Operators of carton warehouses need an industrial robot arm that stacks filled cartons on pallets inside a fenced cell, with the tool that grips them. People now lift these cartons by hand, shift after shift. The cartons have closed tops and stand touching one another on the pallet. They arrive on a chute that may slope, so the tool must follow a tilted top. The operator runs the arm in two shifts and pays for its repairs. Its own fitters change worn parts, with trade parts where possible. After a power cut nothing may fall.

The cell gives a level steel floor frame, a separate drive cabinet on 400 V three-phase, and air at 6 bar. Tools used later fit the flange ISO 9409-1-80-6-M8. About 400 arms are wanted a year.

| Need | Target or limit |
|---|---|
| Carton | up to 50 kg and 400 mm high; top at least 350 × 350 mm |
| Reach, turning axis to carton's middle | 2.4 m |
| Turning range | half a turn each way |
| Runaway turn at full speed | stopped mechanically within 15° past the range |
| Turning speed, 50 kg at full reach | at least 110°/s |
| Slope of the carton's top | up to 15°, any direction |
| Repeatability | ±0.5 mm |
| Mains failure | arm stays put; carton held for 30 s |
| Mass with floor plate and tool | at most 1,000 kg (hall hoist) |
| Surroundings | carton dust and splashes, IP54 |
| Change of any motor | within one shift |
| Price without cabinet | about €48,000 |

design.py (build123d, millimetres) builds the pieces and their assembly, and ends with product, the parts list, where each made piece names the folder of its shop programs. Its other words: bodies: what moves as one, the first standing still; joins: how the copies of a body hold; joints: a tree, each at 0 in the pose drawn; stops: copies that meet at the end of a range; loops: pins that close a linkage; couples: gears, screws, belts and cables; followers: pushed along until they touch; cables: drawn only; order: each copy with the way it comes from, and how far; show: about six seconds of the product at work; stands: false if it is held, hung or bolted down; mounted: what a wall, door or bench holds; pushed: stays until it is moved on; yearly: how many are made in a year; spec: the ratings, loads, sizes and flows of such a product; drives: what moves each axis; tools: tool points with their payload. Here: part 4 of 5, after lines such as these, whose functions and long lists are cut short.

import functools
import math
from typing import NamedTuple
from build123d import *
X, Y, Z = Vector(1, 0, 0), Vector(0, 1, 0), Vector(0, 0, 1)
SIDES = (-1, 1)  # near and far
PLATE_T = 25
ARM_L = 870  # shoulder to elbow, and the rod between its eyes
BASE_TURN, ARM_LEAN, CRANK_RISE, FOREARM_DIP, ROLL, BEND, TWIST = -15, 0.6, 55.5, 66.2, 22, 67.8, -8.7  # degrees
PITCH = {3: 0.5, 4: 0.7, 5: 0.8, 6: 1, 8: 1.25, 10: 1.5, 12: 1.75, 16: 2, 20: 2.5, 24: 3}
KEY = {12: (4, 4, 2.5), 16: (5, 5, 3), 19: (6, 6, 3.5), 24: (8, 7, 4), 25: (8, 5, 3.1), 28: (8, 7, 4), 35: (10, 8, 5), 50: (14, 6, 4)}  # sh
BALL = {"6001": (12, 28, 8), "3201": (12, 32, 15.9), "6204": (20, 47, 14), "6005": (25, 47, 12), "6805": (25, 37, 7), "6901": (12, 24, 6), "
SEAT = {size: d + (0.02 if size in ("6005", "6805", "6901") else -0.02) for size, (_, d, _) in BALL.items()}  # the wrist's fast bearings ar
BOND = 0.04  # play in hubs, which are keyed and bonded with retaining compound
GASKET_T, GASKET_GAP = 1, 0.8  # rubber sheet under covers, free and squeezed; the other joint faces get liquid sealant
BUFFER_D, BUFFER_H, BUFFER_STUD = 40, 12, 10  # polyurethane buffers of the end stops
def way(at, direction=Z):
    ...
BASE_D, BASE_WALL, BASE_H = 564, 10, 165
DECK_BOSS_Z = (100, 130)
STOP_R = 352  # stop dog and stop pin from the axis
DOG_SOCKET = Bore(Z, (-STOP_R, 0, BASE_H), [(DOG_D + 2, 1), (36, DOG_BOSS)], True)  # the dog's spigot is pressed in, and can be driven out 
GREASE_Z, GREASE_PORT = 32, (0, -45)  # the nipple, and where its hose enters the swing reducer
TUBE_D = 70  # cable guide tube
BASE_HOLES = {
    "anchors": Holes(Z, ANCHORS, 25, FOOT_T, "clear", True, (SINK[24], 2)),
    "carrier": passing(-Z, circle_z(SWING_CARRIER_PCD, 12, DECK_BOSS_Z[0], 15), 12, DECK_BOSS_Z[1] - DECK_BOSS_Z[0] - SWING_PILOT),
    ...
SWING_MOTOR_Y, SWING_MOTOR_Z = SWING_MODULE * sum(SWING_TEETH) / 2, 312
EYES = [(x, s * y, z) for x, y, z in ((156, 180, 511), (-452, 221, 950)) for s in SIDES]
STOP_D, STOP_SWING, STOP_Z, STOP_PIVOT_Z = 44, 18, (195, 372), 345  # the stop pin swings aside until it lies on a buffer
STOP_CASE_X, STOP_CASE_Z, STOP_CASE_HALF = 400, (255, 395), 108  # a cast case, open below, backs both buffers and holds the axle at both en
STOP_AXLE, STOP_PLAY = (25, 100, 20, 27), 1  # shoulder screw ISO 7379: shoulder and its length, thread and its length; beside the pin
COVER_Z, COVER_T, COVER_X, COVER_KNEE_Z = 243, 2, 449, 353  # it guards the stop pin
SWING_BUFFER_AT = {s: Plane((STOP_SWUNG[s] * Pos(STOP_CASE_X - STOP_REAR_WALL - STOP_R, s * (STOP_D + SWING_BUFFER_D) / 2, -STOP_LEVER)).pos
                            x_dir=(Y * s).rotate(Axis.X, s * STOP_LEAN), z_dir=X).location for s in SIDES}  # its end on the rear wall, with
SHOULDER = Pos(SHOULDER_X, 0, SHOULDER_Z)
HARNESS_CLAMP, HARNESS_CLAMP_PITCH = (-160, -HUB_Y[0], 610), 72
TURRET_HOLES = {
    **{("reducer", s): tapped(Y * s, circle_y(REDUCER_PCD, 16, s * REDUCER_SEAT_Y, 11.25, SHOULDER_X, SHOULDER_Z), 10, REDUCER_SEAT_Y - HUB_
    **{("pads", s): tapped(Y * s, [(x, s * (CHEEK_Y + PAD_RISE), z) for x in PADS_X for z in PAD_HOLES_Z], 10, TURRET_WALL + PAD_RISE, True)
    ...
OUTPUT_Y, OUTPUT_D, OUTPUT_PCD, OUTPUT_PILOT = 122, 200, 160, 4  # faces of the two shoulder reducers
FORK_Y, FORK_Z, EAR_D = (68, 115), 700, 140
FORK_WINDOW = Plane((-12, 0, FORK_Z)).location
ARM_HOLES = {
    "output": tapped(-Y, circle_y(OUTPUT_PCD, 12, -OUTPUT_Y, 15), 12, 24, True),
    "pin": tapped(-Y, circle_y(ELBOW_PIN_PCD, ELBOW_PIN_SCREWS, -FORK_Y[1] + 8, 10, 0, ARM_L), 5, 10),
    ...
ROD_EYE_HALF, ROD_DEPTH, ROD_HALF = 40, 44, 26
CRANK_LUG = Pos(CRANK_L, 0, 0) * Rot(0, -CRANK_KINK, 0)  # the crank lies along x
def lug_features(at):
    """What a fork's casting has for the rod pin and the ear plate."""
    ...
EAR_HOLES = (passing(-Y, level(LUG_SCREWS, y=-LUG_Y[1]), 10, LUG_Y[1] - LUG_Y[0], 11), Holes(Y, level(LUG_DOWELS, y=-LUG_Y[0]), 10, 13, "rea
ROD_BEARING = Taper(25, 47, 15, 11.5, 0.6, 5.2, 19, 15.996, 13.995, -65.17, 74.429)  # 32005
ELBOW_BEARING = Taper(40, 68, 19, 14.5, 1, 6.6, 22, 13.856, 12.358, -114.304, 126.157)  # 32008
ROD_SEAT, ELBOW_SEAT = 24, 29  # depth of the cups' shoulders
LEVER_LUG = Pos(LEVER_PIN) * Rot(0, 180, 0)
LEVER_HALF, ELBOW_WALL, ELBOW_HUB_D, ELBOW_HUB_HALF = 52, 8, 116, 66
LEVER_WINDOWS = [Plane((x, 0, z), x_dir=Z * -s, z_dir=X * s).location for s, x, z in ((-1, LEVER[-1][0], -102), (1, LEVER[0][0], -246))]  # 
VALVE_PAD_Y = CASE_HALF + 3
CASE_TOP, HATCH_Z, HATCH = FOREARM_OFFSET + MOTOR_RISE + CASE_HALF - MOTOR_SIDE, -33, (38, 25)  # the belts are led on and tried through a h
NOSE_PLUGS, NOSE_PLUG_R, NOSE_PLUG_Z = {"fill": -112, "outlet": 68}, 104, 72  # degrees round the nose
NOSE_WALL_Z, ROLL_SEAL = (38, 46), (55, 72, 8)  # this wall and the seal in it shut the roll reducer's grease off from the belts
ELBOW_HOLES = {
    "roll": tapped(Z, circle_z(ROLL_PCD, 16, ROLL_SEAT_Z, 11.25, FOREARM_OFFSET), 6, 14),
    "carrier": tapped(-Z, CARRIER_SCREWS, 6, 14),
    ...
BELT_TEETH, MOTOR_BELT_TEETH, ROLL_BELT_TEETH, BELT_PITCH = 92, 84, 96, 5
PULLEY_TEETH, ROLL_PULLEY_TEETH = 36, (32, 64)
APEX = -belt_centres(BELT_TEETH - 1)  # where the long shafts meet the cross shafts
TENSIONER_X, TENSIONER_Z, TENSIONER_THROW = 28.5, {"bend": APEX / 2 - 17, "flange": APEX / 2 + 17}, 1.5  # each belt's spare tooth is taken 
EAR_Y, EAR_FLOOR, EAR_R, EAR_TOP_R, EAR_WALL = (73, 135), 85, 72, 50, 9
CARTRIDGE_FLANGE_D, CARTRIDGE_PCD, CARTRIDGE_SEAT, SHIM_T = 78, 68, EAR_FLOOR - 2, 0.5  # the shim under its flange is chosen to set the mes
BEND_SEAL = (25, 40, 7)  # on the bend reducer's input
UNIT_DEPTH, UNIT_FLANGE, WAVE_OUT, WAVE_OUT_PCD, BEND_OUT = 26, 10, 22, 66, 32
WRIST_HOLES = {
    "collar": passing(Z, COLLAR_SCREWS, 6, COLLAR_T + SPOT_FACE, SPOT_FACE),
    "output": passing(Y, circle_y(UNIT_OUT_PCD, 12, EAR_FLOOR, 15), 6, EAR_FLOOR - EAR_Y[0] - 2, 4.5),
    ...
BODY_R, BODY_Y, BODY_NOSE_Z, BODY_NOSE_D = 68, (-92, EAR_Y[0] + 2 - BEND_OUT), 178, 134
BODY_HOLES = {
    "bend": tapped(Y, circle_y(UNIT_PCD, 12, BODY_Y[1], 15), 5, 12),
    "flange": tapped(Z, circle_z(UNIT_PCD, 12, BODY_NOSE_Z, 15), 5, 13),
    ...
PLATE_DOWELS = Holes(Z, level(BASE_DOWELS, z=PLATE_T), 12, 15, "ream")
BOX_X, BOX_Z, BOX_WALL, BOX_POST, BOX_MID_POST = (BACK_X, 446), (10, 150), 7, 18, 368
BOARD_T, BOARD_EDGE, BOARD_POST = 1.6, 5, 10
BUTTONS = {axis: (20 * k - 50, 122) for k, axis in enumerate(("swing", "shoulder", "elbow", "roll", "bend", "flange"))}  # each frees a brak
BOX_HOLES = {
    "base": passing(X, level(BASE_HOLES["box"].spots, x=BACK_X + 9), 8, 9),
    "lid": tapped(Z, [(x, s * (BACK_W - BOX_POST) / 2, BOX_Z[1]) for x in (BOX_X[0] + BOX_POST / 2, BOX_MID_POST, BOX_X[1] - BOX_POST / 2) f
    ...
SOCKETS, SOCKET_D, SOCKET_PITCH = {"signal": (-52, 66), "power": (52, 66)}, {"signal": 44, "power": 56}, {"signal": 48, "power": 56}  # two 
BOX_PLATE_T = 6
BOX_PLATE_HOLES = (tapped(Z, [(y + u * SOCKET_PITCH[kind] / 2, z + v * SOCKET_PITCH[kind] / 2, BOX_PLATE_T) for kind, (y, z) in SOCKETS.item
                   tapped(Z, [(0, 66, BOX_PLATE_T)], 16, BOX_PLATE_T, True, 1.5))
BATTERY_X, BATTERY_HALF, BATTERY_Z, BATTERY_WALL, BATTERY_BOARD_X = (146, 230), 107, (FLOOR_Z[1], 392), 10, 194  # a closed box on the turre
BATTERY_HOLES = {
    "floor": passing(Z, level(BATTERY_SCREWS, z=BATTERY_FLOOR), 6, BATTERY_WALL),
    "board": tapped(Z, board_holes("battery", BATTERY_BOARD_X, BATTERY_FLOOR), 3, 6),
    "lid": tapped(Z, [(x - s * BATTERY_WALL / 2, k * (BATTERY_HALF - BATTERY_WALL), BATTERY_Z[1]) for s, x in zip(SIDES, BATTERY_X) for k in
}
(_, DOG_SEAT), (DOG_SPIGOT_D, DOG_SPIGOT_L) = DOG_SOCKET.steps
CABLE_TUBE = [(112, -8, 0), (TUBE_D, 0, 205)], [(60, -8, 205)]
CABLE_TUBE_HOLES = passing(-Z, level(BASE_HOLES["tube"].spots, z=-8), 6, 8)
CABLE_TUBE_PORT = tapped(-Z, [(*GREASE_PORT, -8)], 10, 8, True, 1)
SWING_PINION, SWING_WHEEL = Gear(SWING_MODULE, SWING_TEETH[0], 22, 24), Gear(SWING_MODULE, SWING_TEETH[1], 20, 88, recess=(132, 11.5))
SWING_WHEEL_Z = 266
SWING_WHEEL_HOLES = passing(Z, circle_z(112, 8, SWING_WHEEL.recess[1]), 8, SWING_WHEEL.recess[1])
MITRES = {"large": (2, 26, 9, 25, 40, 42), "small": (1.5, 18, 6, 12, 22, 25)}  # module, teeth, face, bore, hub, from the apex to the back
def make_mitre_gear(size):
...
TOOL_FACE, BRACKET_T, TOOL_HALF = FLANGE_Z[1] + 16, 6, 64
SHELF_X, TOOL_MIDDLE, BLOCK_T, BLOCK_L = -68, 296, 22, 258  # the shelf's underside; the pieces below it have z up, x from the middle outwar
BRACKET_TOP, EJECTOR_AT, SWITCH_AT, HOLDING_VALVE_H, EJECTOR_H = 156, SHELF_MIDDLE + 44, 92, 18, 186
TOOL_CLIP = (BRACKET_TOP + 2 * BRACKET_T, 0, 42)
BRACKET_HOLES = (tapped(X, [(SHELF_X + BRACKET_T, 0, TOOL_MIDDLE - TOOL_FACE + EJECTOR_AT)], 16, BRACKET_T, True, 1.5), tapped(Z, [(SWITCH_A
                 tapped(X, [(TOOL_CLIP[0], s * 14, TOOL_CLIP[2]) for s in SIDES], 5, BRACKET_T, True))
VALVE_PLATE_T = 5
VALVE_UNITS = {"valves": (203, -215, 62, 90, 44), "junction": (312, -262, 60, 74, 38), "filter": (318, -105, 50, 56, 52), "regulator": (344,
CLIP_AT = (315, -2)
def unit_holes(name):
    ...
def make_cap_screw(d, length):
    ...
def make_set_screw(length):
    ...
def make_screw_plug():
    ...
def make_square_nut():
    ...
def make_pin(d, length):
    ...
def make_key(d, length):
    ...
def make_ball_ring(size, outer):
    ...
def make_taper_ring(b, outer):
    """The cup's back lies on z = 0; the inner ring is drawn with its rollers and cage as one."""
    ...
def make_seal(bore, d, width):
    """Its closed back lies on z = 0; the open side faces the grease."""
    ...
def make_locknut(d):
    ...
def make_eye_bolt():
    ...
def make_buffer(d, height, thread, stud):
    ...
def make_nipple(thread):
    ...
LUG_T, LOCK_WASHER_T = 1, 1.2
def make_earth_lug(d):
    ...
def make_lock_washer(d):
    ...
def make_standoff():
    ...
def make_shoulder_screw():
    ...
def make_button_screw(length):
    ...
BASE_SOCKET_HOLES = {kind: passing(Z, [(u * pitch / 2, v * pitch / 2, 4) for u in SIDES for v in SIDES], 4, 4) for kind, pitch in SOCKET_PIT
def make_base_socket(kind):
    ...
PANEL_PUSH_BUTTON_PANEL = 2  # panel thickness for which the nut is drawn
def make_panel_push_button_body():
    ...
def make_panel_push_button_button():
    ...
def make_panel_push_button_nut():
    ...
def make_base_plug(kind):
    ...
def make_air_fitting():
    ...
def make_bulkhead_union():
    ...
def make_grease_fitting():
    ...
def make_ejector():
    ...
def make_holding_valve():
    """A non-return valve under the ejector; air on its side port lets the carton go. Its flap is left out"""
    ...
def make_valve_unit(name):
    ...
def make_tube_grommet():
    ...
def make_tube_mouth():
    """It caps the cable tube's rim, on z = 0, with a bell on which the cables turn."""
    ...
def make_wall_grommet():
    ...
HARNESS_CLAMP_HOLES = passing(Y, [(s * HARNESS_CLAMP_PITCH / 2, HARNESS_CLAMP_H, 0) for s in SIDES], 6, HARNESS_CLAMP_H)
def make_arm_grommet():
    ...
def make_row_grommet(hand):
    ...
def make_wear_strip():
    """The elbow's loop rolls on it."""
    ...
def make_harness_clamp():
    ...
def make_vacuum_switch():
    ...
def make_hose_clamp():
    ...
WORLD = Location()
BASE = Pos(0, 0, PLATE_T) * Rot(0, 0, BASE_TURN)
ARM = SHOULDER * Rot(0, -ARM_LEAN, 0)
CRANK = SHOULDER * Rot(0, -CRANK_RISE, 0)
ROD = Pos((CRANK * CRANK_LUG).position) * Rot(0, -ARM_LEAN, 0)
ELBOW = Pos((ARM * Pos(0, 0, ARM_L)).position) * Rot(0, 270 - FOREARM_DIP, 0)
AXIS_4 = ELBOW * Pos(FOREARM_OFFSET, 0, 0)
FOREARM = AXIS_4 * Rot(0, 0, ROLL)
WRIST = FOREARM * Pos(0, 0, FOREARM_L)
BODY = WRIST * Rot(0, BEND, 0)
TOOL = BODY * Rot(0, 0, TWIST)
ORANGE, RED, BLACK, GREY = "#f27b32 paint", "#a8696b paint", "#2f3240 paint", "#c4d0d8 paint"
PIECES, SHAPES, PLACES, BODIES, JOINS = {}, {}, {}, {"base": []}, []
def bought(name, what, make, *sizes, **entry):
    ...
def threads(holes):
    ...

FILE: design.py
def thread(male, d, z0, z1, pitch=None):
    return [{"male": male, "d": d, "pitch": pitch or PITCH[d], "from": [0, 0, z0], "to": [0, 0, z1]}]


def steel(grams, finish="steel", **more):
    return {"material": "steel", "finish": finish, "grams": grams, **more}


RATIOS = {"swing": 30, "shoulder": 153, "elbow": 121, "roll": 39, "bend": 100, "flange": 80}
# With 50 kg and the forearm level, the roll reducer's bearings carry 980 N m at rest and the bend reducer's gear 180 N m.
for axis, size, what, grams, shaft, *seat in (
        ("swing", "swing", "hollow cycloidal reducer 346, 30 to 1, 1960 N m, bore 76", (15000, 16000, 4000, 1000, 2600), make_swing_input, SWING_INPUT_HOLES),
        ("shoulder", "shoulder", "cycloidal reducer 298, 153 to 1, 3700 N m", (10000, 15000, 3500, 1000, 1000), make_input_gear),
        ("elbow", "shoulder", "cycloidal reducer 298, 121 to 1, 3700 N m", (10000, 15000, 3500, 1000, 1000), make_input_gear),
        ("roll", "roll", "hollow cycloidal reducer 192, 39 to 1, 490 N m, tilting moment 2000 N m and 4000 in a stop, bore 42", (2900, 4300, 650, 400, 950), make_roll_input, ROLL_INPUT_HOLES),
        ("bend", "bend", "hollow cycloidal reducer 132, 100 to 1, 245 N m rated and 612 peak, tilting moment 780 N m, bore 16", (1300, 1600, 280, 120, 220), make_bend_input)):
    unit, title, in_view = CYCLOIDS[size], axis.capitalize() + " reducer ", axis in ("roll", "bend")
    bought(title + "case", what, make_reducer_case, size, **steel(grams[0], ORANGE if in_view else "blackened steel", **({"threads": sum(map(threads, BEND_PORTS), [])} if axis == "bend" else {})))
    bought(title + "carrier", what, make_reducer_carrier, size, **steel(grams[1], ORANGE if in_view else "steel", **({"threads": threads(unit.output_holes)} if unit.output_holes.kind == "tap" else {})))
    bought(title + "disc", what, make_reducer_disc, size, **steel(grams[2]))
    bought(title + "bearing", what, make_ring, *unit.bearing, **steel(grams[3]))
    bought(title + "input", what, shaft, **steel(grams[4], **({"threads": threads(*seat)} if seat else {})))
WAVE = "strain wave reducer with output bearing, high-torque size 32, flange 132, 80 to 1, 153 N m rated and 395 peak"
bought("Flange reducer housing", WAVE, make_wave_housing, **steel(1500, "#c07a66 paint"))
bought("Flange reducer output", WAVE, make_wave_output, **steel(900, ORANGE, threads=threads(WAVE_OUTPUT_HOLES)))
bought("Flange reducer wave generator", WAVE, make_wave_generator, **steel(520))
for size, what, grams in (("swing", "AC servo motor 180, 3 kW, 15 N m, 4500 rpm at most, 400 V, with thermal protector, 24 V brake and absolute encoder", (6000, 5200, 4200, 2600)),
                          ("wrist", "AC servo motor 100, 1.3 kW, 4 N m, 5000 rpm at most, 400 V, with thermal protector, 24 V brake and absolute encoder", (1700, 1700, 2000, 800))):
    title = size.capitalize() + " motor "
    bought(title + "frame", what, make_motor_frame, size, material="aluminium", finish=BLACK, grams=grams[0])
    bought(title + "stator", what, make_stator, size, **steel(grams[1], "copper"))
    bought(title + "rotor", what, make_rotor, size, **steel(grams[2]))
    bought(title + "brake", what, make_brake, size, **steel(grams[3], "zinc steel"))
    bought(title + "bearing", what, make_ring, 25.05, 47, 12, **steel(80))
    bought(title + "encoder", what, make_encoder, False, material="aluminium", finish="aluminium", grams=60)
    bought(title + "cap", what, make_motor_cap, size, material="aluminium", finish=BLACK, grams=160)
FRAMELESS, BRAKE, ENCODER = "frameless servo motor 200 x 50, bore 60, 23 N m, 4.8 kW, 400 V, with thermal protector", "spring-applied holding brake 46 N m, 24 V, bore 28 with keyway, 148 x 64, flange", "multi-turn absolute encoder kit 38, 17 bit, bore 12"
bought("Shoulder stator", FRAMELESS, make_stator, "shoulder", **steel(7400, "copper"))
bought("Shoulder rotor", FRAMELESS, make_rotor, "shoulder", **steel(3400, "nickel"))
bought("Shoulder brake", BRAKE, make_brake, "shoulder", **steel(5200, "zinc steel"))
bought("Shoulder brake disc", BRAKE, make_brake_disc, **steel(450, "blackened steel"))
bought("Encoder", ENCODER, make_encoder, True, material="aluminium", finish="aluminium", grams=50)
bought("Encoder disc", ENCODER, make_ring, 12 + BOND, 30, 12, **steel(25))
for kind, plug, what, grams in (("power", "Short plug", "circular power connector M32, keyed, 630 V, 4 x 46 A and 4 x 10 A: socket and elbow plug", (55, 260)),
                                ("signal", "Long plug", "circular signal connector M23, keyed, 12 x 7 A: socket and elbow plug", (40, 190))):
    bought(f"Motor {kind} socket", what, make_motor_socket, kind, material="zinc", finish="nickel", grams=grams[0], threads=thread(True, CONNECTORS[kind][0], -7, 0, 1.5))
    bought(plug, what, make_elbow_plug, kind, material="zinc", finish="#6b7078 paint", grams=grams[1])
for kind, what, grams in (("power", "circular power connector size 40, keyed, 500 V, 10 x 46 A and 22 x 13 A: flange socket and plug", (240, 420)), ("signal", "circular signal connector size 36, keyed, 48 x 13 A: flange socket and plug", (140, 260))):
    bought(f"Base {kind} socket", what, make_base_socket, kind, material="aluminium", finish="#6b7078 paint", grams=grams[0])
    bought(f"Base {kind} plug", what, make_base_plug, kind, material="aluminium", finish="#4a505c paint", grams=grams[1])
BUTTON = "panel push button 12 mm, momentary, flush, 2 A"
bought("Push button body", BUTTON, make_panel_push_button_body, material="stainless steel 304", finish="stainless steel", grams=5, threads=thread(True, 12, 0, -12, 0.75))
bought("Push button", BUTTON, make_panel_push_button_button, material="stainless steel 304", finish="stainless steel", grams=0.8)
bought("Push button nut", BUTTON, make_panel_push_button_nut, material="nickel brass", finish="nickel", grams=1.1, threads=thread(False, 12, -2, -5, 0.75))
for size, (module, teeth, _, bore, *_) in MITRES.items():
    bought(size.capitalize() + " mitre gear", f"mitre gear, module {module}, {teeth} teeth, hardened and ground, bore {bore} with keyway", make_mitre_gear, size, **steel(170 if size == "large" else 35))
for title, bore, flanged, *size in (("Motor pulley", 19, False), ("Shaft pulley", 25, True), ("Bend pulley", 25, True), ("Plain bend pulley", 25, False), ("Flange pulley", 12, True), ("Plain flange pulley", 12, False),
                                    ("Roll motor pulley", 19, False, ROLL_PULLEY_TEETH[0], ROLL_PULLEY_W, (34, 22)), ("Roll pulley", 50, True, ROLL_PULLEY_TEETH[1], ROLL_PULLEY_W, ROLL_HUB)):
    teeth, width, hub = size or (PULLEY_TEETH, PULLEY_W, (28.8, 2) if bore == 25 else (bore + 8, 0.9))
    bought(title, f"timing pulley HTD 5M, {teeth} teeth, {width - 2 * PULLEY_RIM} mm belt, bore {bore}, keyway" + ", two flanges" * flanged, make_pulley, bore, flanged, teeth, width, hub,
           material="aluminium", finish="aluminium", grams=round((pulley_d(teeth) ** 2 - bore ** 2) * width / 470))
ONE_TO_ONE = (PULLEY_TEETH, PULLEY_TEETH)
for title, teeth, *run in (("Bend belt", BELT_TEETH, -APEX, ONE_TO_ONE, BELT_W, TENSIONER_Z["bend"]), ("Flange belt", BELT_TEETH, -APEX, ONE_TO_ONE, BELT_W, TENSIONER_Z["flange"]),
                           ("Motor belt", MOTOR_BELT_TEETH, MOTOR_CENTRES["bend"], ONE_TO_ONE, BELT_W, None), ("Roll belt", ROLL_BELT_TEETH, MOTOR_CENTRES["roll"], ROLL_PULLEY_TEETH, ROLL_BELT_W, None)):
    bought(title, f"timing belt round-tooth 5 mm, {run[2]} wide, endless, {teeth * BELT_PITCH} long, {teeth} teeth, grease-proof polyurethane", make_belt, *run, material="rubber", finish="black rubber", grams=teeth * run[2] // 72)
bought("Eccentric bush", "eccentric bush 12 for guide rollers, hexagon 10, throw 1.5, for M5", make_eccentric_bush, **steel(22, "zinc steel"))
bought("Roller spacer", "spacer sleeve {} x {} x {}".format(*ROLLER_SPACER), make_ring, *ROLLER_SPACER, **steel(14, "zinc steel"))
for axis, length in (("bend", 35), ("flange", 55)):
    bought(axis.capitalize() + " tensioner screw", f"ISO7380 M5x{length}", make_button_screw, length, finish="zinc steel")
bought("Cartridge screw", "ISO7380 M5x12", make_button_screw, 12, finish="zinc steel")
bought("Thrust washer", "bronze thrust washer 12 x 24 x 1", make_ring, *THRUST_WASHER, material="phosphor bronze", finish="brass", grams=3)
bought("Wave washer", "wave spring washer for 47 mm bearings, 46.5 x 39 x 0.5, 130 N", make_ring, *WAVE_WASHER, **steel(2, "blackened steel"))
bought("Coupling", "flexible slit coupling 36 x 42, 8 N m, bores 19 and 12 with keyways", make_coupling, material="aluminium", finish="aluminium", grams=90)
bought("Needle bearing", "needle roller bush 12 x 16 x 10, cup and needles drawn as one", make_ring, NEEDLE[0] + 0.03, NEEDLE[1] + 0.04, NEEDLE[2], **steel(5))  # HK1210
OTHER_BALLS = {"6208": ("ball bearing 6208, 40 x 80 x 18", 270, 100), "3201": ("double-row ball bearing 3201, sealed, 12 x 32 x 15.9", 40, 16)}
for size in BALL:
    what, *grams = OTHER_BALLS.get(size, ["BEARING " + size])
    for k, ring in enumerate(("outer", "inner")):
        bought(f"Bearing {size} {ring} ring", what, make_ball_ring, size, ring == "outer", **(steel(grams[k]) if grams else {}))
for title, number, size, grams in (("Elbow", 32008, ELBOW_BEARING, (89, 181)), ("Rod", 32005, ROD_BEARING, (36, 74))):
    for ring, mass in zip(("cup", "cone"), grams):
        bought(f"{title} bearing {ring}", f"taper roller bearing {number}, {size[0]} x {size[1]} x {size[2]}", make_taper_ring, size, ring == "cup", **steel(mass))
for title, size in (("Elbow", (50, 68, 8)), ("Rod", (32, 47, 7)), ("Motor", (40, 62, 7)), ("Tube", (TUBE_D, 90, 10)), ("Flange", (100, 110, 6)),
                    ("Roll", ROLL_SEAL), ("Input", INPUT_SEAL), ("Bend", BEND_SEAL), ("Cross", CROSS_SEAL)):
    bought(title + " seal", "rotary shaft seal {} x {} x {}, type A, nbr".format(*size), make_seal, *size, material="rubber", finish="black rubber", grams=round(size[1] / 3))
bought("Forearm seal", "rotary shaft seal 25 x 47 x 7, type A, nbr", make_seal, BEND_TRACK_D, 47.2, 7, material="rubber", finish="black rubber", grams=14)
bought("Needle seal", "rotary shaft seal 12 x 16 x 3, type G for needle bearings, nbr", make_seal, *NEEDLE_SEAL, material="rubber", finish="black rubber", grams=0.6)
for title, d, pin in (("Elbow", 40, ELBOW_PIN), ("Rod", 25, ROD_PIN)):
    bought(title + " locknut", f"bearing locknut KMK {d // 5}, M{d}x1.5, with locking insert and grub screw", make_locknut, d, **steel(100 if d == 40 else 32, threads=thread(False, d, 0, LOCKNUTS[d][1], 1.5)))
bought("Anchor screw", "socket cap screw M24x60, 10.9", make_cap_screw, 24, 60, **steel(380, "blackened steel", threads=thread(True, 24, -60, 0)))
bought("Eye bolt", "eye bolt DIN580 M24, 1800 kg, steel C15E", make_eye_bolt, **steel(809, "#f5dc3c paint", threads=thread(True, 24, -36, 0)))
bought("Arm buffer", "buffer 26 x 28, polyurethane 95 Shore A, M8 stud", make_buffer, 26, 28, 8, BUFFER_STUD, material="rubber", finish="black rubber", grams=30, threads=thread(True, 8, -BUFFER_STUD, 0))
bought("Stop buffer", f"stop buffer {BUFFER_D} x {BUFFER_H}, polyurethane 95 Shore A, M8 stud", make_buffer, BUFFER_D, BUFFER_H, 8, BUFFER_STUD, material="rubber", finish="black rubber", grams=40, threads=thread(True, 8, -BUFFER_STUD, 0))
bought("Stop axle", "shoulder screw {} x {}, M{}, ISO 7379, 12.9".format(*STOP_AXLE), make_shoulder_screw, **steel(560, "blackened steel", threads=thread(True, STOP_AXLE[2], -STOP_AXLE[1] - STOP_AXLE[3], -STOP_AXLE[1])))
bought("Ear dowel", "hardened dowel pin 10 m6 x 32, steel, ISO 8734", make_pin, 10, 32, **steel(19))  # shut in between the floors of its two holes
bought("Sealing cap", "sealing end cap 68 x 8, nbr on steel", make_sealing_cap, material="rubber", finish="black rubber", grams=35)
bought("Screw plug", "screw plug DIN 906 M10x1, taper thread", make_screw_plug, **steel(4, "blackened steel", threads=thread(True, 10, -8, 0, 1)))
bought("Square nut", "square nut DIN 557 M8", make_square_nut, **steel(6, "zinc steel", threads=thread(False, 8, 0, SQUARE_NUT[1])))
bought("Grease nipple M10", "grease nipple M10x1", make_nipple, 10, **steel(9, "zinc steel", threads=thread(True, 10, -6, 0, 1)))
bought("Grease fitting", "grease hose fitting M10x1, taper thread, 6 mm hose", make_grease_fitting, material="brass", finish="nickel", grams=12, threads=thread(True, 10, -6, 0, 1))
bought("Standoff", "hexagon standoff M3 x 10, male and female", make_standoff, material="brass", finish="brass", grams=2, threads=thread(True, 3, -5, 0) + thread(False, 3, BOARD_POST, BOARD_POST - 7))
bought("Set screw", "ISO4026 M6x10", make_set_screw, 10)
bought("Short set screw", "ISO4026 M6x6", make_set_screw, 6)
bought("Air fitting", "push-in fitting M12x1.5, 10 mm hose", make_air_fitting, material="brass", finish="nickel", grams=25, threads=thread(True, 12, -8, 0, 1.5))
bought("Air inlet", "push-in bulkhead union M16x1.5, 10 mm hose at both ends", make_bulkhead_union, material="brass", finish="nickel", grams=45, threads=thread(True, 16, -20, 0, 1.5))
bought("Ejector", "multi-stage vacuum ejector with silencer, 6 bar, 360 l/min, M16x1.5 port", make_ejector, material="aluminium", finish="#b4b8cc paint", grams=600, threads=thread(True, 16, -6, 0, 1.5))
bought("Holding valve", "vacuum non-return valve with blow-off port, M16x1.5", make_holding_valve, material="aluminium", finish="#b4b8cc paint", grams=45,
       threads=thread(True, 16, -6, 0, 1.5) + thread(False, 16, HOLDING_VALVE_H, HOLDING_VALVE_H - 9, 1.5))
bought("Arm grommet", "slit cable grommet and cord grip 66 x 30, for eight cables", make_arm_grommet, material="rubber", finish="black rubber", grams=35)
bought("Harness clamp", "split cable clamp block 90 x 48 x 30, for eight cables, PP", make_harness_clamp, material="PP", finish="black plastic", grams=100)
bought("Tube grommet", "slit cable grommet and cord grip 60, for nine cables", make_tube_grommet, material="rubber", finish="black rubber", grams=35)
bought("Wall grommet", "slit cable grommet and cord grip 92 x 20, IP65, for seven cables", make_wall_grommet, material="rubber", finish="black rubber", grams=22)
for title, hand in (("Fork", -1), ("Lever", 1)):
    bought(title + " grommet", f"slit cable grommet and cord grip 86 x 44, for eight cables in a slanting row, {'left' if hand < 0 else 'right'} hand", make_row_grommet, hand, material="rubber", finish="black rubber", grams=45)
bought("Wear strip", "self-adhesive wear strip 90 x 1, polyurethane 95 Shore A", make_wear_strip, material="TPU", finish="black plastic", grams=12)
bought("Weld seam", "MAG welding wire G 46, ISO 14341, as laid in the groove", make_weld_seam, **steel(60, ORANGE))
bought("Tube mouth", "bell-mouthed end bush for tube 70 x 5, PA", make_tube_mouth, material="PA6", finish="black plastic", grams=40)
bought("Vacuum switch", "vacuum switch 24 V", make_vacuum_switch, material="ABS", finish="black plastic", grams=80)
bought("Hose clamp", "hose clamp block 20, PP", make_hose_clamp, material="PP", finish="black plastic", grams=20)
for title, name, what, grams in (("Valve block", "valves", "solenoid valve block, four 5/2 valves 24 V, with silencers", 650), ("Junction box", "junction", "sensor junction box, 4 x M12", 200),
                                 ("Air filter", "filter", "air filter G1/4 with bowl", 380), ("Regulator", "regulator", "pressure regulator G1/4, 8 bar", 220)):
    bought(title, what, make_valve_unit, name, material="aluminium", finish="white paint" if name != "regulator" else "aluminium", grams=grams)


# ---------------------------------------------------------------- copies, in the order in which they go together
def fit(name, body, *places):
    """Adds copies of a piece to a body, and gives their names."""
    known = PLACES.setdefault(name, [])
    names = [f"{name}-{len(known) + k + 1}" for k in range(len(places))]
    known += places
    BODIES.setdefault(body, []).extend(names)
    return names


def last(name):
    return f"{name}-{len(PLACES[name])}"


def put(names, toward, travel, *joins):
    """A step; joins are (copy, kind) or (copy, copy, kind)."""
    JOINS.extend([name, *join] for join in joins if len(join) == 2 for name in names)
    JOINS.extend(list(join) for join in joins if len(join) == 3)
    return {"put": names, "from": [round(c, 6) for c in toward], "travel": travel}


def one(name, body, at, direction, travel, *joins):
    """A step that brings one copy from a direction of its own frame."""
    return put(fit(name, body, at), way(at, direction), travel, *joins)


def group(name, steps, toward, travel):
    return [{"group": name, "steps": steps}, put(["@" + name], toward, travel)]


def mouths(at, holes, lift=0):
    sunk = holes.sink[1] if holes.sink else 0
    return [at * Plane(Vector(spot) + holes.out * (lift - sunk), z_dir=holes.out).location for spot in holes.spots]


def screwed_in(name, body, at, holes, travel, lift=0):
    return put(fit(name, body, *mouths(at, holes, lift)), way(at, holes.out), travel)


def screws(body, at, holes, d, length, lift=0):
    """Cap screws with their heads on the mouths of holes, or so far above them. All are class 12.9, and thread locker holds and seals them."""
    name = bought(f"Cap screw M{d}x{length}", f"ISO4762 M{d}x{length}", make_cap_screw, d, length, finish="blackened steel" if d > 8 else "zinc steel")
    return screwed_in(name, body, at, holes, length + 2, lift)


def earthing(body, at, holes, turn):
    """The earth wire's lug, on a serrated washer that bites through to the metal."""
    d, mouth = holes.d, mouths(at, holes)[0]
    washer = bought(f"Lock washer M{d}", f"serrated lock washer DIN 6798 A, M{d}", make_lock_washer, d, **steel(round(d * d / 60, 1), "zinc steel"))
    lug = bought(f"Earth lug M{d}", f"crimped cable lug for an M{d} screw, tinned", make_earth_lug, d, material="copper", finish="zinc steel", grams=1.5)
    return [one(washer, body, mouth, Z, 8), one(lug, body, up(mouth, LOCK_WASHER_T, turn), Z, 8), screws(body, at, holes, d, 8, LOCK_WASHER_T + LUG_T)]

def dowels(body, at, holes, length, host):
    name = bought(f"Dowel {holes.d}x{length}", f"ISO2338 {holes.d}x{length}", make_pin, holes.d, length)
    return put(fit(name, body, *mouths(at, holes, -holes.depth)), way(at, holes.out), length, (host, "press"))


def keys(body, at, keyways, shaft):
    names = []
    for d, z0, z1 in keyways:
        what = "{}x{}x{:g}".format(*KEY[d][:2], z1 - z0)
        names += fit(bought("Key " + what, "parallel key " + what, make_key, d, z1 - z0, **steel(round(KEY[d][0] * KEY[d][1] * (z1 - z0) / 130, 1))), body, at * Pos(0, 0, z0))
    return put(names, way(at, X), 12, (shaft, "press"))


def bearing(size, outer, inner, at, direction, travel, housing=None, shaft=None, on_shaft="press"):
    rings = fit(f"Bearing {size} outer ring", outer, at) + fit(f"Bearing {size} inner ring", inner, at)
    kinds = ("glue" if SEAT[size] > BALL[size][1] else "press", on_shaft)  # a slip-fitted outer ring that locates its shaft gets retaining compound
    return put(rings, way(at, direction), travel, *(join for join in zip(rings, (housing, shaft), kinds) if join[1]))


def up(at, z, turn=0):
    return at * Pos(0, 0, z) * Rot(0, 0, turn)


def along_y(at, side=1, y=0):
    """The frame on a link's y axis whose z points to that side; x stays."""
    return at * Plane((0, y, 0), x_dir=X, z_dir=Y * side).location


def meshing(wheel_turn, direction, wheel, pinion):
    """How far a pinion that lies in that direction is turned, for its teeth to stand in the wheel's gaps."""
    return direction + 180 + ((direction - wheel_turn) * wheel.teeth - 180) / pinion.teeth


def cycloid_reducer(axis, size, at, case, carrier):
    unit, title = CYCLOIDS[size], axis.capitalize() + " reducer "
    lip = BEARING_LIP * unit.scale
    return (fit(title + "case", case, at[0]) + fit(title + "bearing", case, up(at[0], unit.body[1] + lip), up(at[0], unit.body[2] - lip - unit.bearing[2])) + fit(title + "carrier", carrier, at[1])
            + fit(title + "disc", carrier, *(up(at[1], unit.middle + (-DISC_T * unit.scale if k else 0.4), 180 * k) * Pos(ECCENTRIC * unit.scale, 0, 0) for k in (0, 1))))


def buffers(*seats):
    return [screwed_in("Stop buffer", "turret", WORLD, TURRET_HOLES[seat], BUFFER_STUD + 2) for seat in seats]


def servo(size, at, body, rotor, turn):
    m, title = MOTORS[size], size.capitalize() + " motor "
    names = [copy for part in ("frame", "stator", "brake", "cap") for copy in fit(title + part, body, at)]
    return names + fit(title + "bearing", body, up(at, 3), up(at, m.brake[2])) + fit(title + "encoder", body, up(at, m.length)) + fit(title + "rotor", rotor, up(at, 0, turn))


def shoulder_motor(axis, at, side):
    """Built on a bench, then screwed to its adapter."""
    m, rotor, out = SHOULDER_MOTOR, axis + " rotor", way(at)
    steps = [one("Motor housing", "turret", at, Z, 10), one("Shoulder stator", "turret", at, Z, 160, (last("Motor housing"), "glue"))]
    shaft = [one("Motor shaft", rotor, at, Z, 10), one("Shoulder rotor", rotor, at, Z, 180, (last("Motor shaft"), "glue")),
             bearing("6208", "turret", rotor, up(at, 4), -Z, 90, last("Motor housing"), last("Motor shaft")), keys(rotor, at, MOTOR_SHAFT_KEYS[1:], last("Motor shaft"))]
    steps += [*group(axis + " motor shaft", shaft, out, 240), one("Motor seal", "turret", up(at, 1) * Rot(180, 0, 0), Z, 70, (last("Motor housing"), "press")), keys(rotor, at, MOTOR_SHAFT_KEYS[:1], last("Motor shaft"))]
    steps += [one(axis.capitalize() + " reducer input", rotor, at, -Z, 55), screws(rotor, at, MOTOR_SHAFT_HOLE, 10, 45, 24)]
    shield = [one("End shield", "turret", at, Z, 10), one("Wave washer", "turret", up(at, m.brake[2] + BALL["6204"][2]), -Z, 20), bearing("6204", "turret", rotor, up(at, m.brake[2]), -Z, 20, shaft=last("Motor shaft")),
              put(fit("Shoulder brake", "turret", at) + fit("Shoulder brake disc", rotor, at), -out, 20), screws("turret", at, BRAKE_HOLES, 6, 70)]
    back = up(at, m.length)
    steps += [*group(axis + " motor shield", shield, out, 120), screws("turret", at, SHIELD_SCREWS, 8, 30),
              put(fit("Encoder", "turret", back) + fit("Encoder disc", rotor, up(back, 3)), out, 30, (last("Encoder disc"), last("Motor shaft"), "glue")), screws("turret", back, ENCODER_HOLES, 3, 8),
              *earthing("turret", at, SHIELD_HOLES["earth"], -90), one("Encoder cap", "turret", back, Z, 30), screws("turret", back, CAP_HOLES, 4, 60)]
    sockets = {kind: back * Plane(holes.spots[0], x_dir=X * -side, z_dir=-Y).location for kind, holes in CAP_SOCKET_HOLES.items()}
    steps += [one(f"Motor {kind} socket", "turret", socket, Z, 12) for kind, socket in sockets.items()]
    PLUGS[axis] = [socket * Pos(PLUG_REACH, 0, PLUG_DROP[kind]) for kind, socket in sockets.items()]
    return [*group(axis + " motor", steps, out, 110), screws("turret", at, m.screws, 10, 200),
            put(fit("Short plug", "turret", sockets["power"]) + fit("Long plug", "turret", sockets["signal"]), -Z, 20)]


def shoulder_drive(axis, side, link, turn):
    at = SHOULDER * Plane((0, side * OUTPUT_Y, 0), x_dir=X * -side, z_dir=Y * side).location
    carrier, adapter = up(at, 0, -side * turn), up(at, REDUCER_TOP)
    unit = [put(cycloid_reducer(axis, "shoulder", (at, carrier), "turret", link), Y * side, 10), one("Sealing cap", link, up(carrier, 1), -Z, 15, (last(axis.capitalize() + " reducer carrier"), "press"))]
    plugged = [one("Motor adapter", "turret", adapter, Z, 10), *(screwed_in("Short set screw", "turret", adapter, holes, 10, -0.5) for holes in ADAPTER_PLUGS),
               *(screwed_in(name, "turret", adapter, port, 10) for name, port in zip(("Grease nipple M10", "Screw plug"), ADAPTER_PORTS))]
    return [*group(axis + " reducer", unit, Y * side, 160), screws(link, carrier, SHOULDER_UNIT.output_holes, 12, 120),
            *group(axis + " adapter", plugged, Y * side, 50), screws("turret", adapter, ADAPTER_HOLES[0], 10, 70), *shoulder_motor(axis, up(adapter, ADAPTER_T), side)]


def taper_pair(title, at, cup_z, seal_z, body, pin_body, host):
    """Two taper roller bearings back to back, their spacer and their seals."""
    steps = []
    for side in SIDES:
        if side > 0:
            steps.append(one(title + " spacer", pin_body, along_y(at), Z, 2 * seal_z))
        rings = fit(title + " bearing cup", body, along_y(at, side, side * cup_z)) + fit(title + " bearing cone", pin_body, along_y(at, side, side * cup_z))
        steps += [put(rings, Y * side, 40, (rings[0], host, "press")), one(title + " seal", body, along_y(at, -side, side * seal_z), -Z, 15, (host, "press"))]
    return steps


def ear_plate(body, at, host):
    holes = lug_features(WORLD)[2]
    return [put(fit("Ear dowel", body, *mouths(at, holes, -holes.depth - 0.5)), way(at, -Y), 32, (host, "press")), one("Ear plate", body, at, -Y, 20), screws(body, at, EAR_HOLES[0], 10, 35)]


def rod_pin(body, at, ear):
    at = along_y(at)
    return [one("Rod pin", body, at, -Z, 150, (ear, "press")), one("Rod sleeve", body, at, Z, 45), one("Rod locknut", body, up(at, ROD_SLEEVE[0][0][2]), Z, 15)]


def board(name, body, at, holes, post):
    return [one(name, body, at * Pos(sum(spot[0] for spot in holes.spots) / len(holes.spots), 0, holes.spots[0][2] + post), Z, 60), screws(body, at, holes, 3, 6, post + BOARD_T)]


def wrist_belt(axis, bore):
    """The belt goes on slack; then its roller is screwed on, turned against it and locked."""
    lift, seat = PULLEY_Y[bore] - PULLEY_Y[25], WRIST_HOLES[axis]
    at = along_y(WRIST * Pos(TENSIONER_X, 0, TENSIONER_Z[axis]), 1, EAR_FLOOR + lift)
    roller = [one("Eccentric bush", "forearm", at, Z, 10), bearing("3201", axis + " tensioner", "forearm", up(at, ECCENTRIC_COLLAR), Z, 24, shaft=last("Eccentric bush"))]
    return [{"put": fit(axis.capitalize() + " belt", "forearm", WRIST * Pos(0, PULLEY_Y[bore], 0)), "in_place": "wound"}, *([screwed_in("Roller spacer", "forearm", WRIST, seat, 55)] if lift else []),
            *group(axis + " tensioner", roller, way(at), 55), screwed_in(axis.capitalize() + " tensioner screw", "forearm", WRIST, seat, 57, lift + ECCENTRIC_L)]


def needle_seal(body, at, host):
    """At the outer end of a hollow shaft whose end face is that frame."""
    return one("Needle seal", body, at * Rot(180, 0, 0), -Z, 30, (host, "press"))


def motor_belt(name, axis, front):
    toward = Vector(*SIDE_MOTORS[axis])
    return {"put": fit(name, "elbow", AXIS_4 * Plane((0, 0, front), x_dir=Z.cross(toward), z_dir=-toward).location), "in_place": "wound"}


def side_motor(axis):
    return [put(servo("wrist", MOTOR_AT[axis], "elbow", axis + " rotor", 0), -AHEAD, 70), put(fit("Square nut", "elbow", *(ELBOW * Pos(spot) for spot in SIDE_SCREWS[axis])), AHEAD, 10),
            screws("elbow", MOTOR_AT[axis], MOTORS["wrist"].screws, 8, 30)]


BACK_PLATE = BASE * Plane.YZ.offset(BOX_X[1]).location
BASE_SOCKETS = {kind: BACK_PLATE * Pos(*spot, BOX_PLATE_T) for kind, spot in SOCKETS.items()}
BUTTON_AT = {axis: BACK_PLATE * Pos(*spot, BOX_PLATE_T) for axis, spot in BUTTONS.items()}
plate_steps = [
    one("Connector plate", "base", BACK_PLATE, Z, 10), *(put(fit("Push button body", "base", at) + fit("Push button", axis + " release", at), way(at), 30) for axis, at in BUTTON_AT.items()),
    put(fit("Push button nut", "base", *(up(at, PANEL_PUSH_BUTTON_PANEL - BOX_PLATE_T) for at in BUTTON_AT.values())), -way(BACK_PLATE), 20),
]
base_steps = [  # the connector box goes on before the turret hangs over its screws
    one("Base", "base", BASE, Z, 10), one("Stop dog", "base", BASE * Pos(DOG_SOCKET.at), Z, DOG_SPIGOT_L + 5, ("Base-1", "press")),
    one("Connector box", "base", BASE, X, 30), {**screws("base", BASE, BOX_HOLES["base"], 8, 20), "travel": 165}, screwed_in("Standoff", "base", BASE, BOX_HOLES["board"], 8),
    *board("Brake release board", "base", BASE, BOX_HOLES["board"], BOARD_POST), *earthing("base", BASE, BOX_HOLES["earth"], 180),
    *group("connector plate", plate_steps, way(BACK_PLATE), 30), screws("base", BASE, BOX_HOLES["plate"], 5, 14, BOX_PLATE_T),
    *(step for kind, at in BASE_SOCKETS.items() for step in (one(f"Base {kind} socket", "base", at, Z, 20), screws("base", at, BASE_SOCKET_HOLES[kind], 4, 10), one(f"Base {kind} plug", "base", at, Z, 20))),
    screwed_in("Air inlet", "base", BACK_PLATE, BOX_PLATE_HOLES[1], 22),
    one("Box gasket", "base", up(BASE, BOX_Z[1]), Z, 10), one("Box lid", "base", up(BASE, BOX_Z[1] + GASKET_GAP), Z, 10), screws("base", BASE, BOX_HOLES["lid"], 5, 12, GASKET_GAP + 3),
]
PLUGS = {}
SWING = Pos(0, 0, SWING_FACE_Z)
SWING_MOTOR = Pos(0, SWING_MOTOR_Y, SWING_MOTOR_Z)
STOP_AT = Plane.YZ.offset(STOP_CASE_X).location * Pos(0, STOP_PIVOT_Z, 0)
SWING_PINION_TURN = meshing(0, 90, SWING_WHEEL, SWING_PINION)
turret_steps = [
    one("Turret", "turret", WORLD, Z, 10), put(fit("Swing buffer", "turret", *SWING_BUFFER_AT.values()), -Z, 90),
    *(screws("turret", WORLD, TURRET_HOLES["swing stop", s], 4, 20) for s in SIDES),
    one("Stop pin", "stop pin", Pos(STOP_R, 0, STOP_PIVOT_Z), -Z, 130), one("Stop axle", "turret", STOP_AT, Z, 130),
    *group("swing reducer", [put(cycloid_reducer("swing", "swing", (SWING, up(SWING, 0, BASE_TURN)), "turret", "base") + fit("Swing reducer input", "swing input", SWING), Z, 10),
                             one("Swing wheel", "swing input", up(WORLD, SWING_WHEEL_Z), Z, 20), screws("swing input", up(WORLD, SWING_WHEEL_Z), SWING_WHEEL_HOLES, 8, 20)], -Z, 120),
    screws("turret", SWING, SWING_UNIT.case_holes, 12, 50),
    *group("base", base_steps, -Z, 80), screws("base", BASE, BASE_HOLES["carrier"], 12, 45),
    one("Cable tube", "base", up(BASE, DECK_BOSS_Z[0]), -Z, 320), screws("base", up(BASE, DECK_BOSS_Z[0]), CABLE_TUBE_HOLES, 6, 18),
    screwed_in("Grease fitting", "base", up(BASE, DECK_BOSS_Z[0]), CABLE_TUBE_PORT, 8), one("Grease fitting", "base", along_y(up(BASE, GREASE_Z), 1, BASE_WALL + 0.5 - BASE_D / 2), Z, 8),
    one("Tube grommet", "base", up(BASE, DECK_BOSS_Z[0] - 6), -Z, 20, ("Cable tube-1", "press")),
    one("Tube seal", "turret", up(WORLD, SWING_MOTOR_Z - 1) * Rot(180, 0, 0), -Z, 40, ("Turret-1", "press")),
    one("Tube mouth", "base", up(BASE, DECK_BOSS_Z[0] + CABLE_TUBE[0][-1][2]), Z, 15, ("Cable tube-1", "press")),
]
order = [
    one("Mounting plate", "base", up(BASE, -PLATE_T), Z, 10), dowels("base", up(BASE, -PLATE_T), PLATE_DOWELS, 30, "Mounting plate-1"),
    *group("turret", turret_steps, Z, 50), screwed_in("Anchor screw", "base", BASE, BASE_HOLES["anchors"], 62),
    *group("swing motor", [put(servo("swing", SWING_MOTOR, "turret", "swing rotor", SWING_PINION_TURN), Z, 10),
                           one("Swing pinion", "swing rotor", up(SWING_MOTOR, SWING_WHEEL_Z - SWING_MOTOR_Z, SWING_PINION_TURN), -Z, 30, ("Swing motor rotor-1", "glue"))], Z, 520),
    screws("turret", SWING_MOTOR, MOTORS["swing"].screws, 12, 40),
    *buffers(*(("shoulder stop", s) for s in SIDES), "crank stop"), screwed_in("Screw plug", "turret", WORLD, TURRET_HOLES["grease outlet"], 10),
    one("Harness clamp", "turret", Pos(HARNESS_CLAMP), Y, 20), screws("turret", Pos(HARNESS_CLAMP), HARNESS_CLAMP_HOLES, 6, 55),
    *group("lower arm", [one("Lower arm", "lower arm", ARM, Z, 10), screwed_in("Stop buffer", "lower arm", ARM, ARM_HOLES["rod stop"], 20),
                         one("Arm grommet", "lower arm", ARM, -Z, 25, ("Lower arm-1", "press")), one("Fork grommet", "lower arm", ARM * FORK_WINDOW, Z, 15, ("Lower arm-1", "press"))], Vector(0.2, 0, 1).normalized(), 420),
    *shoulder_drive("shoulder", -1, "lower arm", ARM_LEAN),
    put(fit("Crank", "crank", CRANK), Vector(1, 0, 0.3).normalized(), 450), *shoulder_drive("elbow", 1, "crank", CRANK_RISE),
]

# the bend body with both its reducers
BEND_UNIT, BEND_INPUT = (along_y(link, -1, BODY_Y[1] + BEND_OUT) for link in (BODY, WRIST))
IDLER = BODY * Plane((0, 0, 0), x_dir=Z, z_dir=-Y).location
OUTPUT = up(BODY, 0, -90 + 180 / MITRES["small"][1])
body_steps = [
    one("Bend body", "bend body", BODY, Z, 10),
    *group("idler", [one("Idler shaft", "idler", IDLER, Z, 10), keys("idler", IDLER, IDLER_SHAFT_KEYS[:1], "Idler shaft-1"), one("Small mitre gear", "idler", IDLER, Z, 30, ("Idler shaft-1", "glue")),
                     bearing("6001", "bend body", "idler", up(IDLER, 25), Z, 15, "Bend body-1", "Idler shaft-1")], way(BODY, Y), 90),
    *group("output shaft", [one("Output shaft", "flange input", OUTPUT, Z, 10), bearing("6901", "bend body", "flange input", up(OUTPUT, QUILL_ENDS[1] - QUILL_BEARING_W), -Z, 90, "Quill-1", "Output shaft-1"),
                            one("Quill", "bend body", BODY, -Z, 90), bearing("6901", "bend body", "flange input", up(OUTPUT, QUILL_ENDS[0]), -Z, 25, "Quill-1", "Output shaft-1"),
                            keys("flange input", OUTPUT, OUTPUT_SHAFT_KEYS, "Output shaft-1"), one("Small mitre gear", "flange input", OUTPUT, -Z, 25, ("Output shaft-1", "glue"))], way(BODY), 180),
    screws("bend body", BODY, QUILL_HOLES, 4, 10),
    put(cycloid_reducer("bend", "bend", (BEND_UNIT, BEND_INPUT), "bend body", "forearm") + fit("Bend reducer input", "bend input", BEND_INPUT), way(BODY, Y), 150),
    screws("bend body", BEND_UNIT, CYCLOIDS["bend"].case_holes, 5, 20), *(screwed_in("Set screw", "bend body", BEND_UNIT, port, 12) for port in BEND_PORTS),
    one("Needle bearing", "bend input", along_y(WRIST, 1, SLEEVE_END - NEEDLE_SEAT), Z, 36, ("Bend reducer input-1", "press")), needle_seal("bend input", along_y(WRIST, 1, SLEEVE_END), "Bend reducer input-1"),
    put(fit("Flange reducer housing", "bend body", up(BODY, BODY_NOSE_Z)) + fit("Flange reducer output", "tool", up(TOOL, BODY_NOSE_Z)) + fit("Flange reducer wave generator", "flange input", up(OUTPUT, BODY_NOSE_Z)),
        way(BODY), 130, ("Flange reducer wave generator-1", "Output shaft-1", "glue")),
    one("Flange guard", "bend body", BODY, Z, 25), screws("bend body", BODY, GUARD_HOLES, 5, 35),
    one("Tool flange", "tool", TOOL, Z, 20), screws("tool", TOOL, TOOL_FLANGE_HOLES["unit"], 6, 16),
    one("Flange seal", "bend body", up(BODY, GUARD_Z[1]) * Rot(180, 0, 0), -Z, 20, ("Flange guard-1", "press")),
    *(screwed_in("Set screw", "bend body", BODY, BODY_HOLES[plug], 12) for plug in (("grease", -1), ("grease", 1), "drain")),
]

# the wrist housing with its cross shafts and belts
CROSS = WRIST * Plane((0, 0, APEX), x_dir=-Z, z_dir=Y).location
SLEEVE, SPINDLE = (up(CROSS, 0, 180 / MITRES[size][1]) for size in ("large", "small"))
sleeve_steps = [
    one("Cross sleeve", "cross sleeve", SLEEVE, Z, 10), *(one("Needle bearing", "cross sleeve", up(SLEEVE, z), Z * s, 15, ("Cross sleeve-1", "press")) for s, z in zip(SIDES, (TUBE_TIP, SLEEVE_END - NEEDLE_SEAT))),
    needle_seal("cross sleeve", up(SLEEVE, SLEEVE_END), "Cross sleeve-1"), one("Thrust washer", "cross sleeve", up(SLEEVE, TUBE_TIP - THRUST_WASHER[2]), -Z, 10, ("Cross sleeve-1", "glue")),
]
cross_steps = [  # each bearing comes from its own end, and neither crosses the seal's track
    one("Cartridge", "forearm", CROSS, Z, 10), one("Cross seal", "forearm", up(CROSS, CROSS_SEAL_Y + CROSS_SEAL[2]) * Rot(180, 0, 0), -Z, 16, ("Cartridge-1", "press")),
    *group("cross sleeve", sleeve_steps, -way(CROSS), 70), *(bearing("6805", "forearm", "cross sleeve", up(CROSS, z), Z * s, 30, "Cartridge-1", "Cross sleeve-1") for s, z in zip(SIDES, CROSS_BEARINGS)),
    keys("cross sleeve", SLEEVE, CROSS_SLEEVE_KEYS[:1], "Cross sleeve-1"), one("Large mitre gear", "cross sleeve", SLEEVE, -Z, 25, ("Cross sleeve-1", "glue")),
    *group("cross shaft", [one("Cross shaft", "cross shaft", SPINDLE, Z, 10), keys("cross shaft", SPINDLE, CROSS_SHAFT_KEYS[:1], "Cross shaft-1"), one("Small mitre gear", "cross shaft", SPINDLE, -Z, 25, ("Cross shaft-1", "glue"))], -way(CROSS), 115),
]
wrist_steps = [
    one("Wrist housing", "forearm", WRIST, Z, 10), one("Cartridge shim", "forearm", up(CROSS, CARTRIDGE_SEAT), Z, 55),
    *group("cross drive", cross_steps, way(CROSS), 130), screwed_in("Cartridge screw", "forearm", CROSS, CARTRIDGE_HOLES, 14),
    dowels("forearm", WRIST, WRIST_HOLES["dowels"], 20, "Wrist housing-1"), *(screwed_in("Set screw", "forearm", WRIST, WRIST_HOLES["grease", s], 12) for s in SIDES),
]
hand_steps = [  # once the housing is screwed to the forearm
    *group("bend body", body_steps, -way(CROSS), 140), screws("forearm", WRIST, WRIST_HOLES["output"], 6, 16),
    one("Bend seal", "forearm", along_y(WRIST, -1, EAR_FLOOR), -Z, 55, ("Wrist housing-1", "press")), keys("bend input", BEND_INPUT, [BEND_INPUT_KEY], "Bend reducer input-1"),
    keys("cross sleeve", SLEEVE, CROSS_SLEEVE_KEYS[1:], "Cross sleeve-1"), one("Plain bend pulley", "cross sleeve", up(SLEEVE, PULLEY_Y[25]), Z, 50, ("Cross sleeve-1", "glue")),
    one("Bend pulley", "bend input", along_y(WRIST, 1, PULLEY_Y[25]), Z, 50, ("Bend reducer input-1", "glue")),
    *wrist_belt("bend", 25),
    keys("cross shaft", SPINDLE, CROSS_SHAFT_KEYS[1:], "Cross shaft-1"), keys("idler", IDLER, IDLER_SHAFT_KEYS[1:], "Idler shaft-1"),
    one("Plain flange pulley", "cross shaft", up(SPINDLE, PULLEY_Y[12]), Z, 30, ("Cross shaft-1", "glue")),
    one("Flange pulley", "idler", up(IDLER * Rot(180, 0, 0), PULLEY_Y[12]), Z, 30, ("Idler shaft-1", "glue")),
    *wrist_belt("flange", 12), one("Belt gasket", "forearm", along_y(WRIST, -1, EAR_Y[1] + GASKET_T), -Z, 15),
    one("Belt cover", "forearm", along_y(WRIST, -1, EAR_Y[1] + GASKET_GAP + BELT_COVER_T), -Z, 15), screws("forearm", WRIST, WRIST_HOLES["cover"], 4, 10, GASKET_GAP + BELT_COVER_T),
]

# the upper arm: elbow housing, roll reducer, forearm, shafts, motors and wrist
SHAFT_TURN = ROLL + 90
SPUN = up(AXIS_4, 0, SHAFT_TURN)  # the parts that turn on the forearm's axis
SHAFTS = up(SPUN, TO_ELBOW) * Rot(180, 0, 0)
(ROLL_CASE, ROLL_CARRIER, ROLL_INPUT), AHEAD = (up(link, ROOT_Z) * Rot(180, 0, 0) for link in (AXIS_4, FOREARM, SPUN)), way(ELBOW)
MOTOR_AT = {**{axis: AXIS_4 * Pos(x, y, CARRIER_Z[0]) * Rot(180, 0, 0) for axis, (x, y) in SIDE_MOTORS.items()}, "flange": up(AXIS_4, CARRIER_Z[0] - SPACER_L) * Rot(180, 0, 0)}
carrier_steps = [
    one("Motor carrier", "elbow", ELBOW, Z, 10),
    *side_motor("roll"), one("Roll motor pulley", "roll rotor", up(MOTOR_AT["roll"], CARRIER_Z[0] - ROLL_PLANE) * Rot(180, 0, 0), Z, 40, ("Wrist motor rotor-1", "glue")),
    *side_motor("bend"), one("Motor pulley", "bend rotor", up(MOTOR_AT["bend"], CARRIER_Z[0] - BELT_PLANE), -Z, 40, ("Wrist motor rotor-2", "glue")),
    one("Motor spacer", "elbow", up(AXIS_4, CARRIER_Z[0]), -Z, 20), put(servo("wrist", MOTOR_AT["flange"], "elbow", "flange rotor", -SHAFT_TURN), -AHEAD, 70),
    screws("elbow", MOTOR_AT["flange"], MOTORS["wrist"].screws, 8, 80),
]
shaft_steps = [
    one("Bend shaft", "bend shaft", SHAFTS, Z, 10), one("Bend shaft tail", "bend shaft", SHAFTS, Z, 40, ("Bend shaft-1", "press")),
    *(one("Guide bush", "bend shaft", up(SHAFTS, z), Z * s, 400, ("Bend shaft-1", "glue")) for s, z in zip(SIDES, GUIDE_BUSH_Z)), one("Flange shaft", "flange rotor", SHAFTS, -Z, 1150),  # it lines the bushes up while they set
    one("Needle seal", "bend shaft", up(SHAFTS, TUBE_TIP + NEEDLE_SEAT) * Rot(180, 0, 0), Z, 40, ("Bend shaft-1", "press")),
    *(one("Needle bearing", "bend shaft", up(SHAFTS, z), Z * s, 40, (end, "press")) for s, z, end in zip(SIDES, (BEND_SHAFT[0], BEND_SHAFT[1] - NEEDLE[2]), ("Bend shaft-1", "Bend shaft tail-1"))),
    bearing("6005", "forearm", "bend shaft", up(FOREARM, FRONT_BEARING_Z), Z, 60, "Forearm end-1", "Bend shaft-1"),
    one("Thrust washer", "bend shaft", up(SHAFTS, TUBE_TIP - THRUST_WASHER[2]), -Z, 20, ("Bend shaft-1", "glue")),
    keys("bend shaft", SHAFTS, BEND_SHAFT_KEYS[:1], "Bend shaft-1"), keys("flange rotor", SHAFTS, FLANGE_SHAFT_KEYS[:1], "Flange shaft-1"),
    one("Large mitre gear", "bend shaft", SHAFTS, -Z, 40, ("Bend shaft-1", "glue")), one("Small mitre gear", "flange rotor", SHAFTS, -Z, 25, ("Flange shaft-1", "glue")),
]

forearm_steps = [
    one("Forearm tube", "forearm", FOREARM, Z, 10), one("Forearm root", "forearm", FOREARM, -Z, 20, ("Forearm tube-1", "weld")), one("Forearm end", "forearm", FOREARM, Z, 20, ("Forearm tube-1", "weld")),
    {**put(fit("Weld seam", "forearm", up(FOREARM, FOREARM_Z[0]), up(FOREARM, FOREARM_Z[1]) * Rot(180, 0, 0)), AHEAD, 0, ("Forearm tube-1", "weld")), "in_place": "poured"},
    *group("long shafts", shaft_steps, AHEAD, 1120), one("Wave washer", "forearm", up(FOREARM, ROOT_SEAT_Z - ROOT_FLOAT), -Z, 280),
    bearing("6005", "forearm", "bend shaft", up(FOREARM, ROOT_SEAT_Z - ROOT_FLOAT - BALL["6005"][2]), -Z, 280, shaft="Bend shaft tail-1"),
    one("Forearm seal", "forearm", up(FOREARM, ROOT_Z - 4), -Z, 270, ("Forearm root-1", "press")),
]
upper_steps = [
    one("Elbow housing", "elbow", ELBOW, Z, 10), *(screwed_in("Screw plug", "elbow", ELBOW, ELBOW_HOLES[what], 10) for what in NOSE_PLUGS), screwed_in("Set screw", "elbow", ELBOW, ELBOW_HOLES["plugs"], 12),
    one("Roll seal", "elbow", up(AXIS_4, NOSE_WALL_Z[1] - ROLL_SEAL[2]), Z, 85, ("Elbow housing-1", "press")),
    *(one("Lever grommet", "elbow", ELBOW * at, Z, 15, ("Elbow housing-1", "press")) for at in LEVER_WINDOWS), one("Wear strip", "elbow", ELBOW, Vector(-1, 0, 1), 20, ("Elbow housing-1", "glue")),
    *taper_pair("Elbow", ELBOW, ELBOW_HUB_HALF - ELBOW_SEAT, ELBOW_HUB_HALF, "elbow", "lower arm", "Elbow housing-1"), *ear_plate("elbow", ELBOW * LEVER_LUG, "Elbow housing-1"),
    *group("roll reducer", [put(cycloid_reducer("roll", "roll", (ROLL_CASE, ROLL_CARRIER), "elbow", "forearm") + fit("Roll reducer input", "roll input", ROLL_INPUT), AHEAD, 10), one("Roll sleeve", "roll input", SPUN, -Z, 15),
                            screws("roll input", SPUN, ROLL_SLEEVE_HOLES, 4, 14), one("Input seal", "forearm", up(ROLL_CARRIER, INPUT_SEAL_Z), -Z, 15, ("Roll reducer carrier-1", "press"))], AHEAD, 200),
    screws("elbow", ROLL_CASE, CYCLOIDS["roll"].case_holes, 6, 25), keys("roll input", SPUN, [ROLL_SLEEVE_KEY], "Roll sleeve-1"),
    one("Roll pulley", "roll input", up(SPUN, ROLL_PLANE + ROLL_PULLEY_W) * Rot(180, 0, 0), Z, 62, ("Roll sleeve-1", "glue")),
    *group("forearm", forearm_steps, AHEAD, 260), screws("forearm", FOREARM, ROOT_HOLES, 8, 30),
    bearing("6805", "roll input", "bend shaft", up(SPUN, ROLL_PLANE), -Z, 55, shaft="Bend shaft tail-1", on_shaft="glue"),
    keys("bend shaft", SHAFTS, BEND_SHAFT_KEYS[1:], "Bend shaft tail-1"), one("Shaft pulley", "bend shaft", up(SHAFTS, TO_ELBOW - BELT_PLANE), Z, 45, ("Bend shaft tail-1", "glue")),
    motor_belt("Roll belt", "roll", ROLL_PLANE + ROLL_PULLEY_W), motor_belt("Motor belt", "bend", BELT_PLANE),
    one("Thrust washer", "bend shaft", up(SHAFTS, BEND_SHAFT[1]), Z, 25, ("Bend shaft tail-1", "glue")), keys("flange rotor", SHAFTS, FLANGE_SHAFT_KEYS[1:], "Flange shaft-1"),
    one("Coupling", "flange rotor", SPUN, -Z, 25, ("Flange shaft-1", "glue")),  # the motor's keyed shaft slides in it
    dowels("elbow", ELBOW, ELBOW_HOLES["dowels"], 18, "Elbow housing-1"),
    *group("wrist motors", carrier_steps, -AHEAD, 60), screws("elbow", ELBOW, CARRIER_HOLES["case"], 6, 30),
    # the side motors come slid in; through the hatch each belt is led onto its plain pulley, and tried while its motor is drawn out and locked
    one("Hatch cover", "elbow", ELBOW * Plane.YZ.offset(CASE_TOP).location * Pos(0, HATCH_Z), Z, 10), screws("elbow", ELBOW, ELBOW_HOLES["hatch"], 4, 10, BELT_COVER_T),
    *group("wrist", wrist_steps, AHEAD, 50), screws("forearm", WRIST, WRIST_HOLES["collar"], 6, 30), *hand_steps,
]
ELBOW_PIVOT = along_y(up(ARM, ARM_L))
rod_steps = [one("Rod", "rod", ROD, Z, 10), *(step for z, body in ((0, "crank"), (ARM_L, "elbow")) for step in taper_pair("Rod", up(ROD, z), ROD_EYE_HALF - ROD_SEAT, ROD_EYE_HALF, "rod", body, "Rod-1"))]
order += [
    *group("upper arm", upper_steps, Vector(-1, 0, 1).normalized(), 250),
    one("Elbow pin", "lower arm", ELBOW_PIVOT, -Z, 240, ("Elbow bearing cone-1", "press"), ("Elbow bearing cone-2", "press")), screws("lower arm", ELBOW_PIVOT, ELBOW_PIN_HOLES, 5, 16),
    one("Elbow sleeve", "lower arm", ELBOW_PIVOT, Z, 70), one("Elbow locknut", "lower arm", up(ELBOW_PIVOT, ELBOW_SLEEVE[0][0][2]), Z, 25),
    one("Elbow cap", "lower arm", up(ELBOW_PIVOT, FORK_Y[1]), Z, 10), screws("lower arm", ARM, ARM_HOLES["cap"], 5, 12, 3),
    *ear_plate("crank", CRANK * CRANK_LUG, "Crank-1"), *group("rod", rod_steps, X, 120), *rod_pin("crank", CRANK * CRANK_LUG, "Ear plate-2"), *rod_pin("elbow", ELBOW * LEVER_LUG, "Ear plate-1"),
    screwed_in("Arm buffer", "lower arm", ARM, ARM_HOLES["bumpers"], 12), screwed_in("Arm buffer", "turret", WORLD, TURRET_HOLES["front buffer"], 12),
    put(fit("Eye bolt", "turret", *(Pos(spot) * Rot(0, 0, 60 * (spot[0] > 0)) for spot in EYES)), Z, 40),
    screwed_in("Grease nipple M10", "base", BASE, BASE_HOLES["grease"], 8),
]

# battery box and rear cover
order += [
    *group("battery box", [one("Battery box", "turret", WORLD, Z, 10), one("Wall grommet", "turret", Plane.YZ.offset(BATTERY_X[0]).location, -Z, 15, ("Battery box-1", "press")),
                           screwed_in("Standoff", "turret", WORLD, BATTERY_HOLES["board"], 8)], Z, 160),
    {**screws("turret", WORLD, BATTERY_HOLES["floor"], 6, 20), "travel": 100}, *board("Battery board", "turret", WORLD, BATTERY_HOLES["board"], BOARD_POST),
    one("Battery gasket", "turret", up(WORLD, BATTERY_Z[1]), Z, 70), one("Battery lid", "turret", up(WORLD, BATTERY_Z[1] + GASKET_GAP), Z, 70), screws("turret", WORLD, BATTERY_HOLES["lid"], 4, 10, GASKET_GAP + 3),
    one("Rear cover", "turret", Plane((COVER_X, 0, COVER_Z), x_dir=Z, z_dir=-X).location, -Z, 160), *(screws("turret", WORLD, TURRET_HOLES[seat], 6, 10, COVER_T) for seat in (("cover", -1), ("cover", 1), "roof")),
]

# valve plate and tool
VALVES = along_y(ELBOW, -1, -VALVE_PAD_Y)
ON_VALVES = up(VALVES, VALVE_PLATE_T)
BRACKET_AT, BLOCK_AT = up(TOOL, TOOL_FACE), TOOL * Plane((SHELF_X - GASKET_GAP, 0, TOOL_MIDDLE), x_dir=Z, z_dir=X).location
ON_BRACKET = up(BRACKET_AT, BRACKET_T)
HOLDING_VALVE = BRACKET_AT * Plane(BRACKET_HOLES[0].spots[0], x_dir=-Z, z_dir=X).location
CLIPS = (ON_VALVES * Pos(*CLIP_AT), BRACKET_AT * Plane(TOOL_CLIP, x_dir=Y, z_dir=X).location)
order += [one("Valve plate", "elbow", VALVES, Z, 10), screws("elbow", ELBOW, ELBOW_HOLES["valve"], 8, 16, VALVE_PLATE_T)]
for title, name in (("Valve block", "valves"), ("Junction box", "junction"), ("Air filter", "filter"), ("Regulator", "regulator")):
    order += [one(title, "elbow", ON_VALVES * Pos(*VALVE_UNITS[name][:2]), Z, 10), screws("elbow", PLACES[title][0], unit_holes(name), 5, 16)]
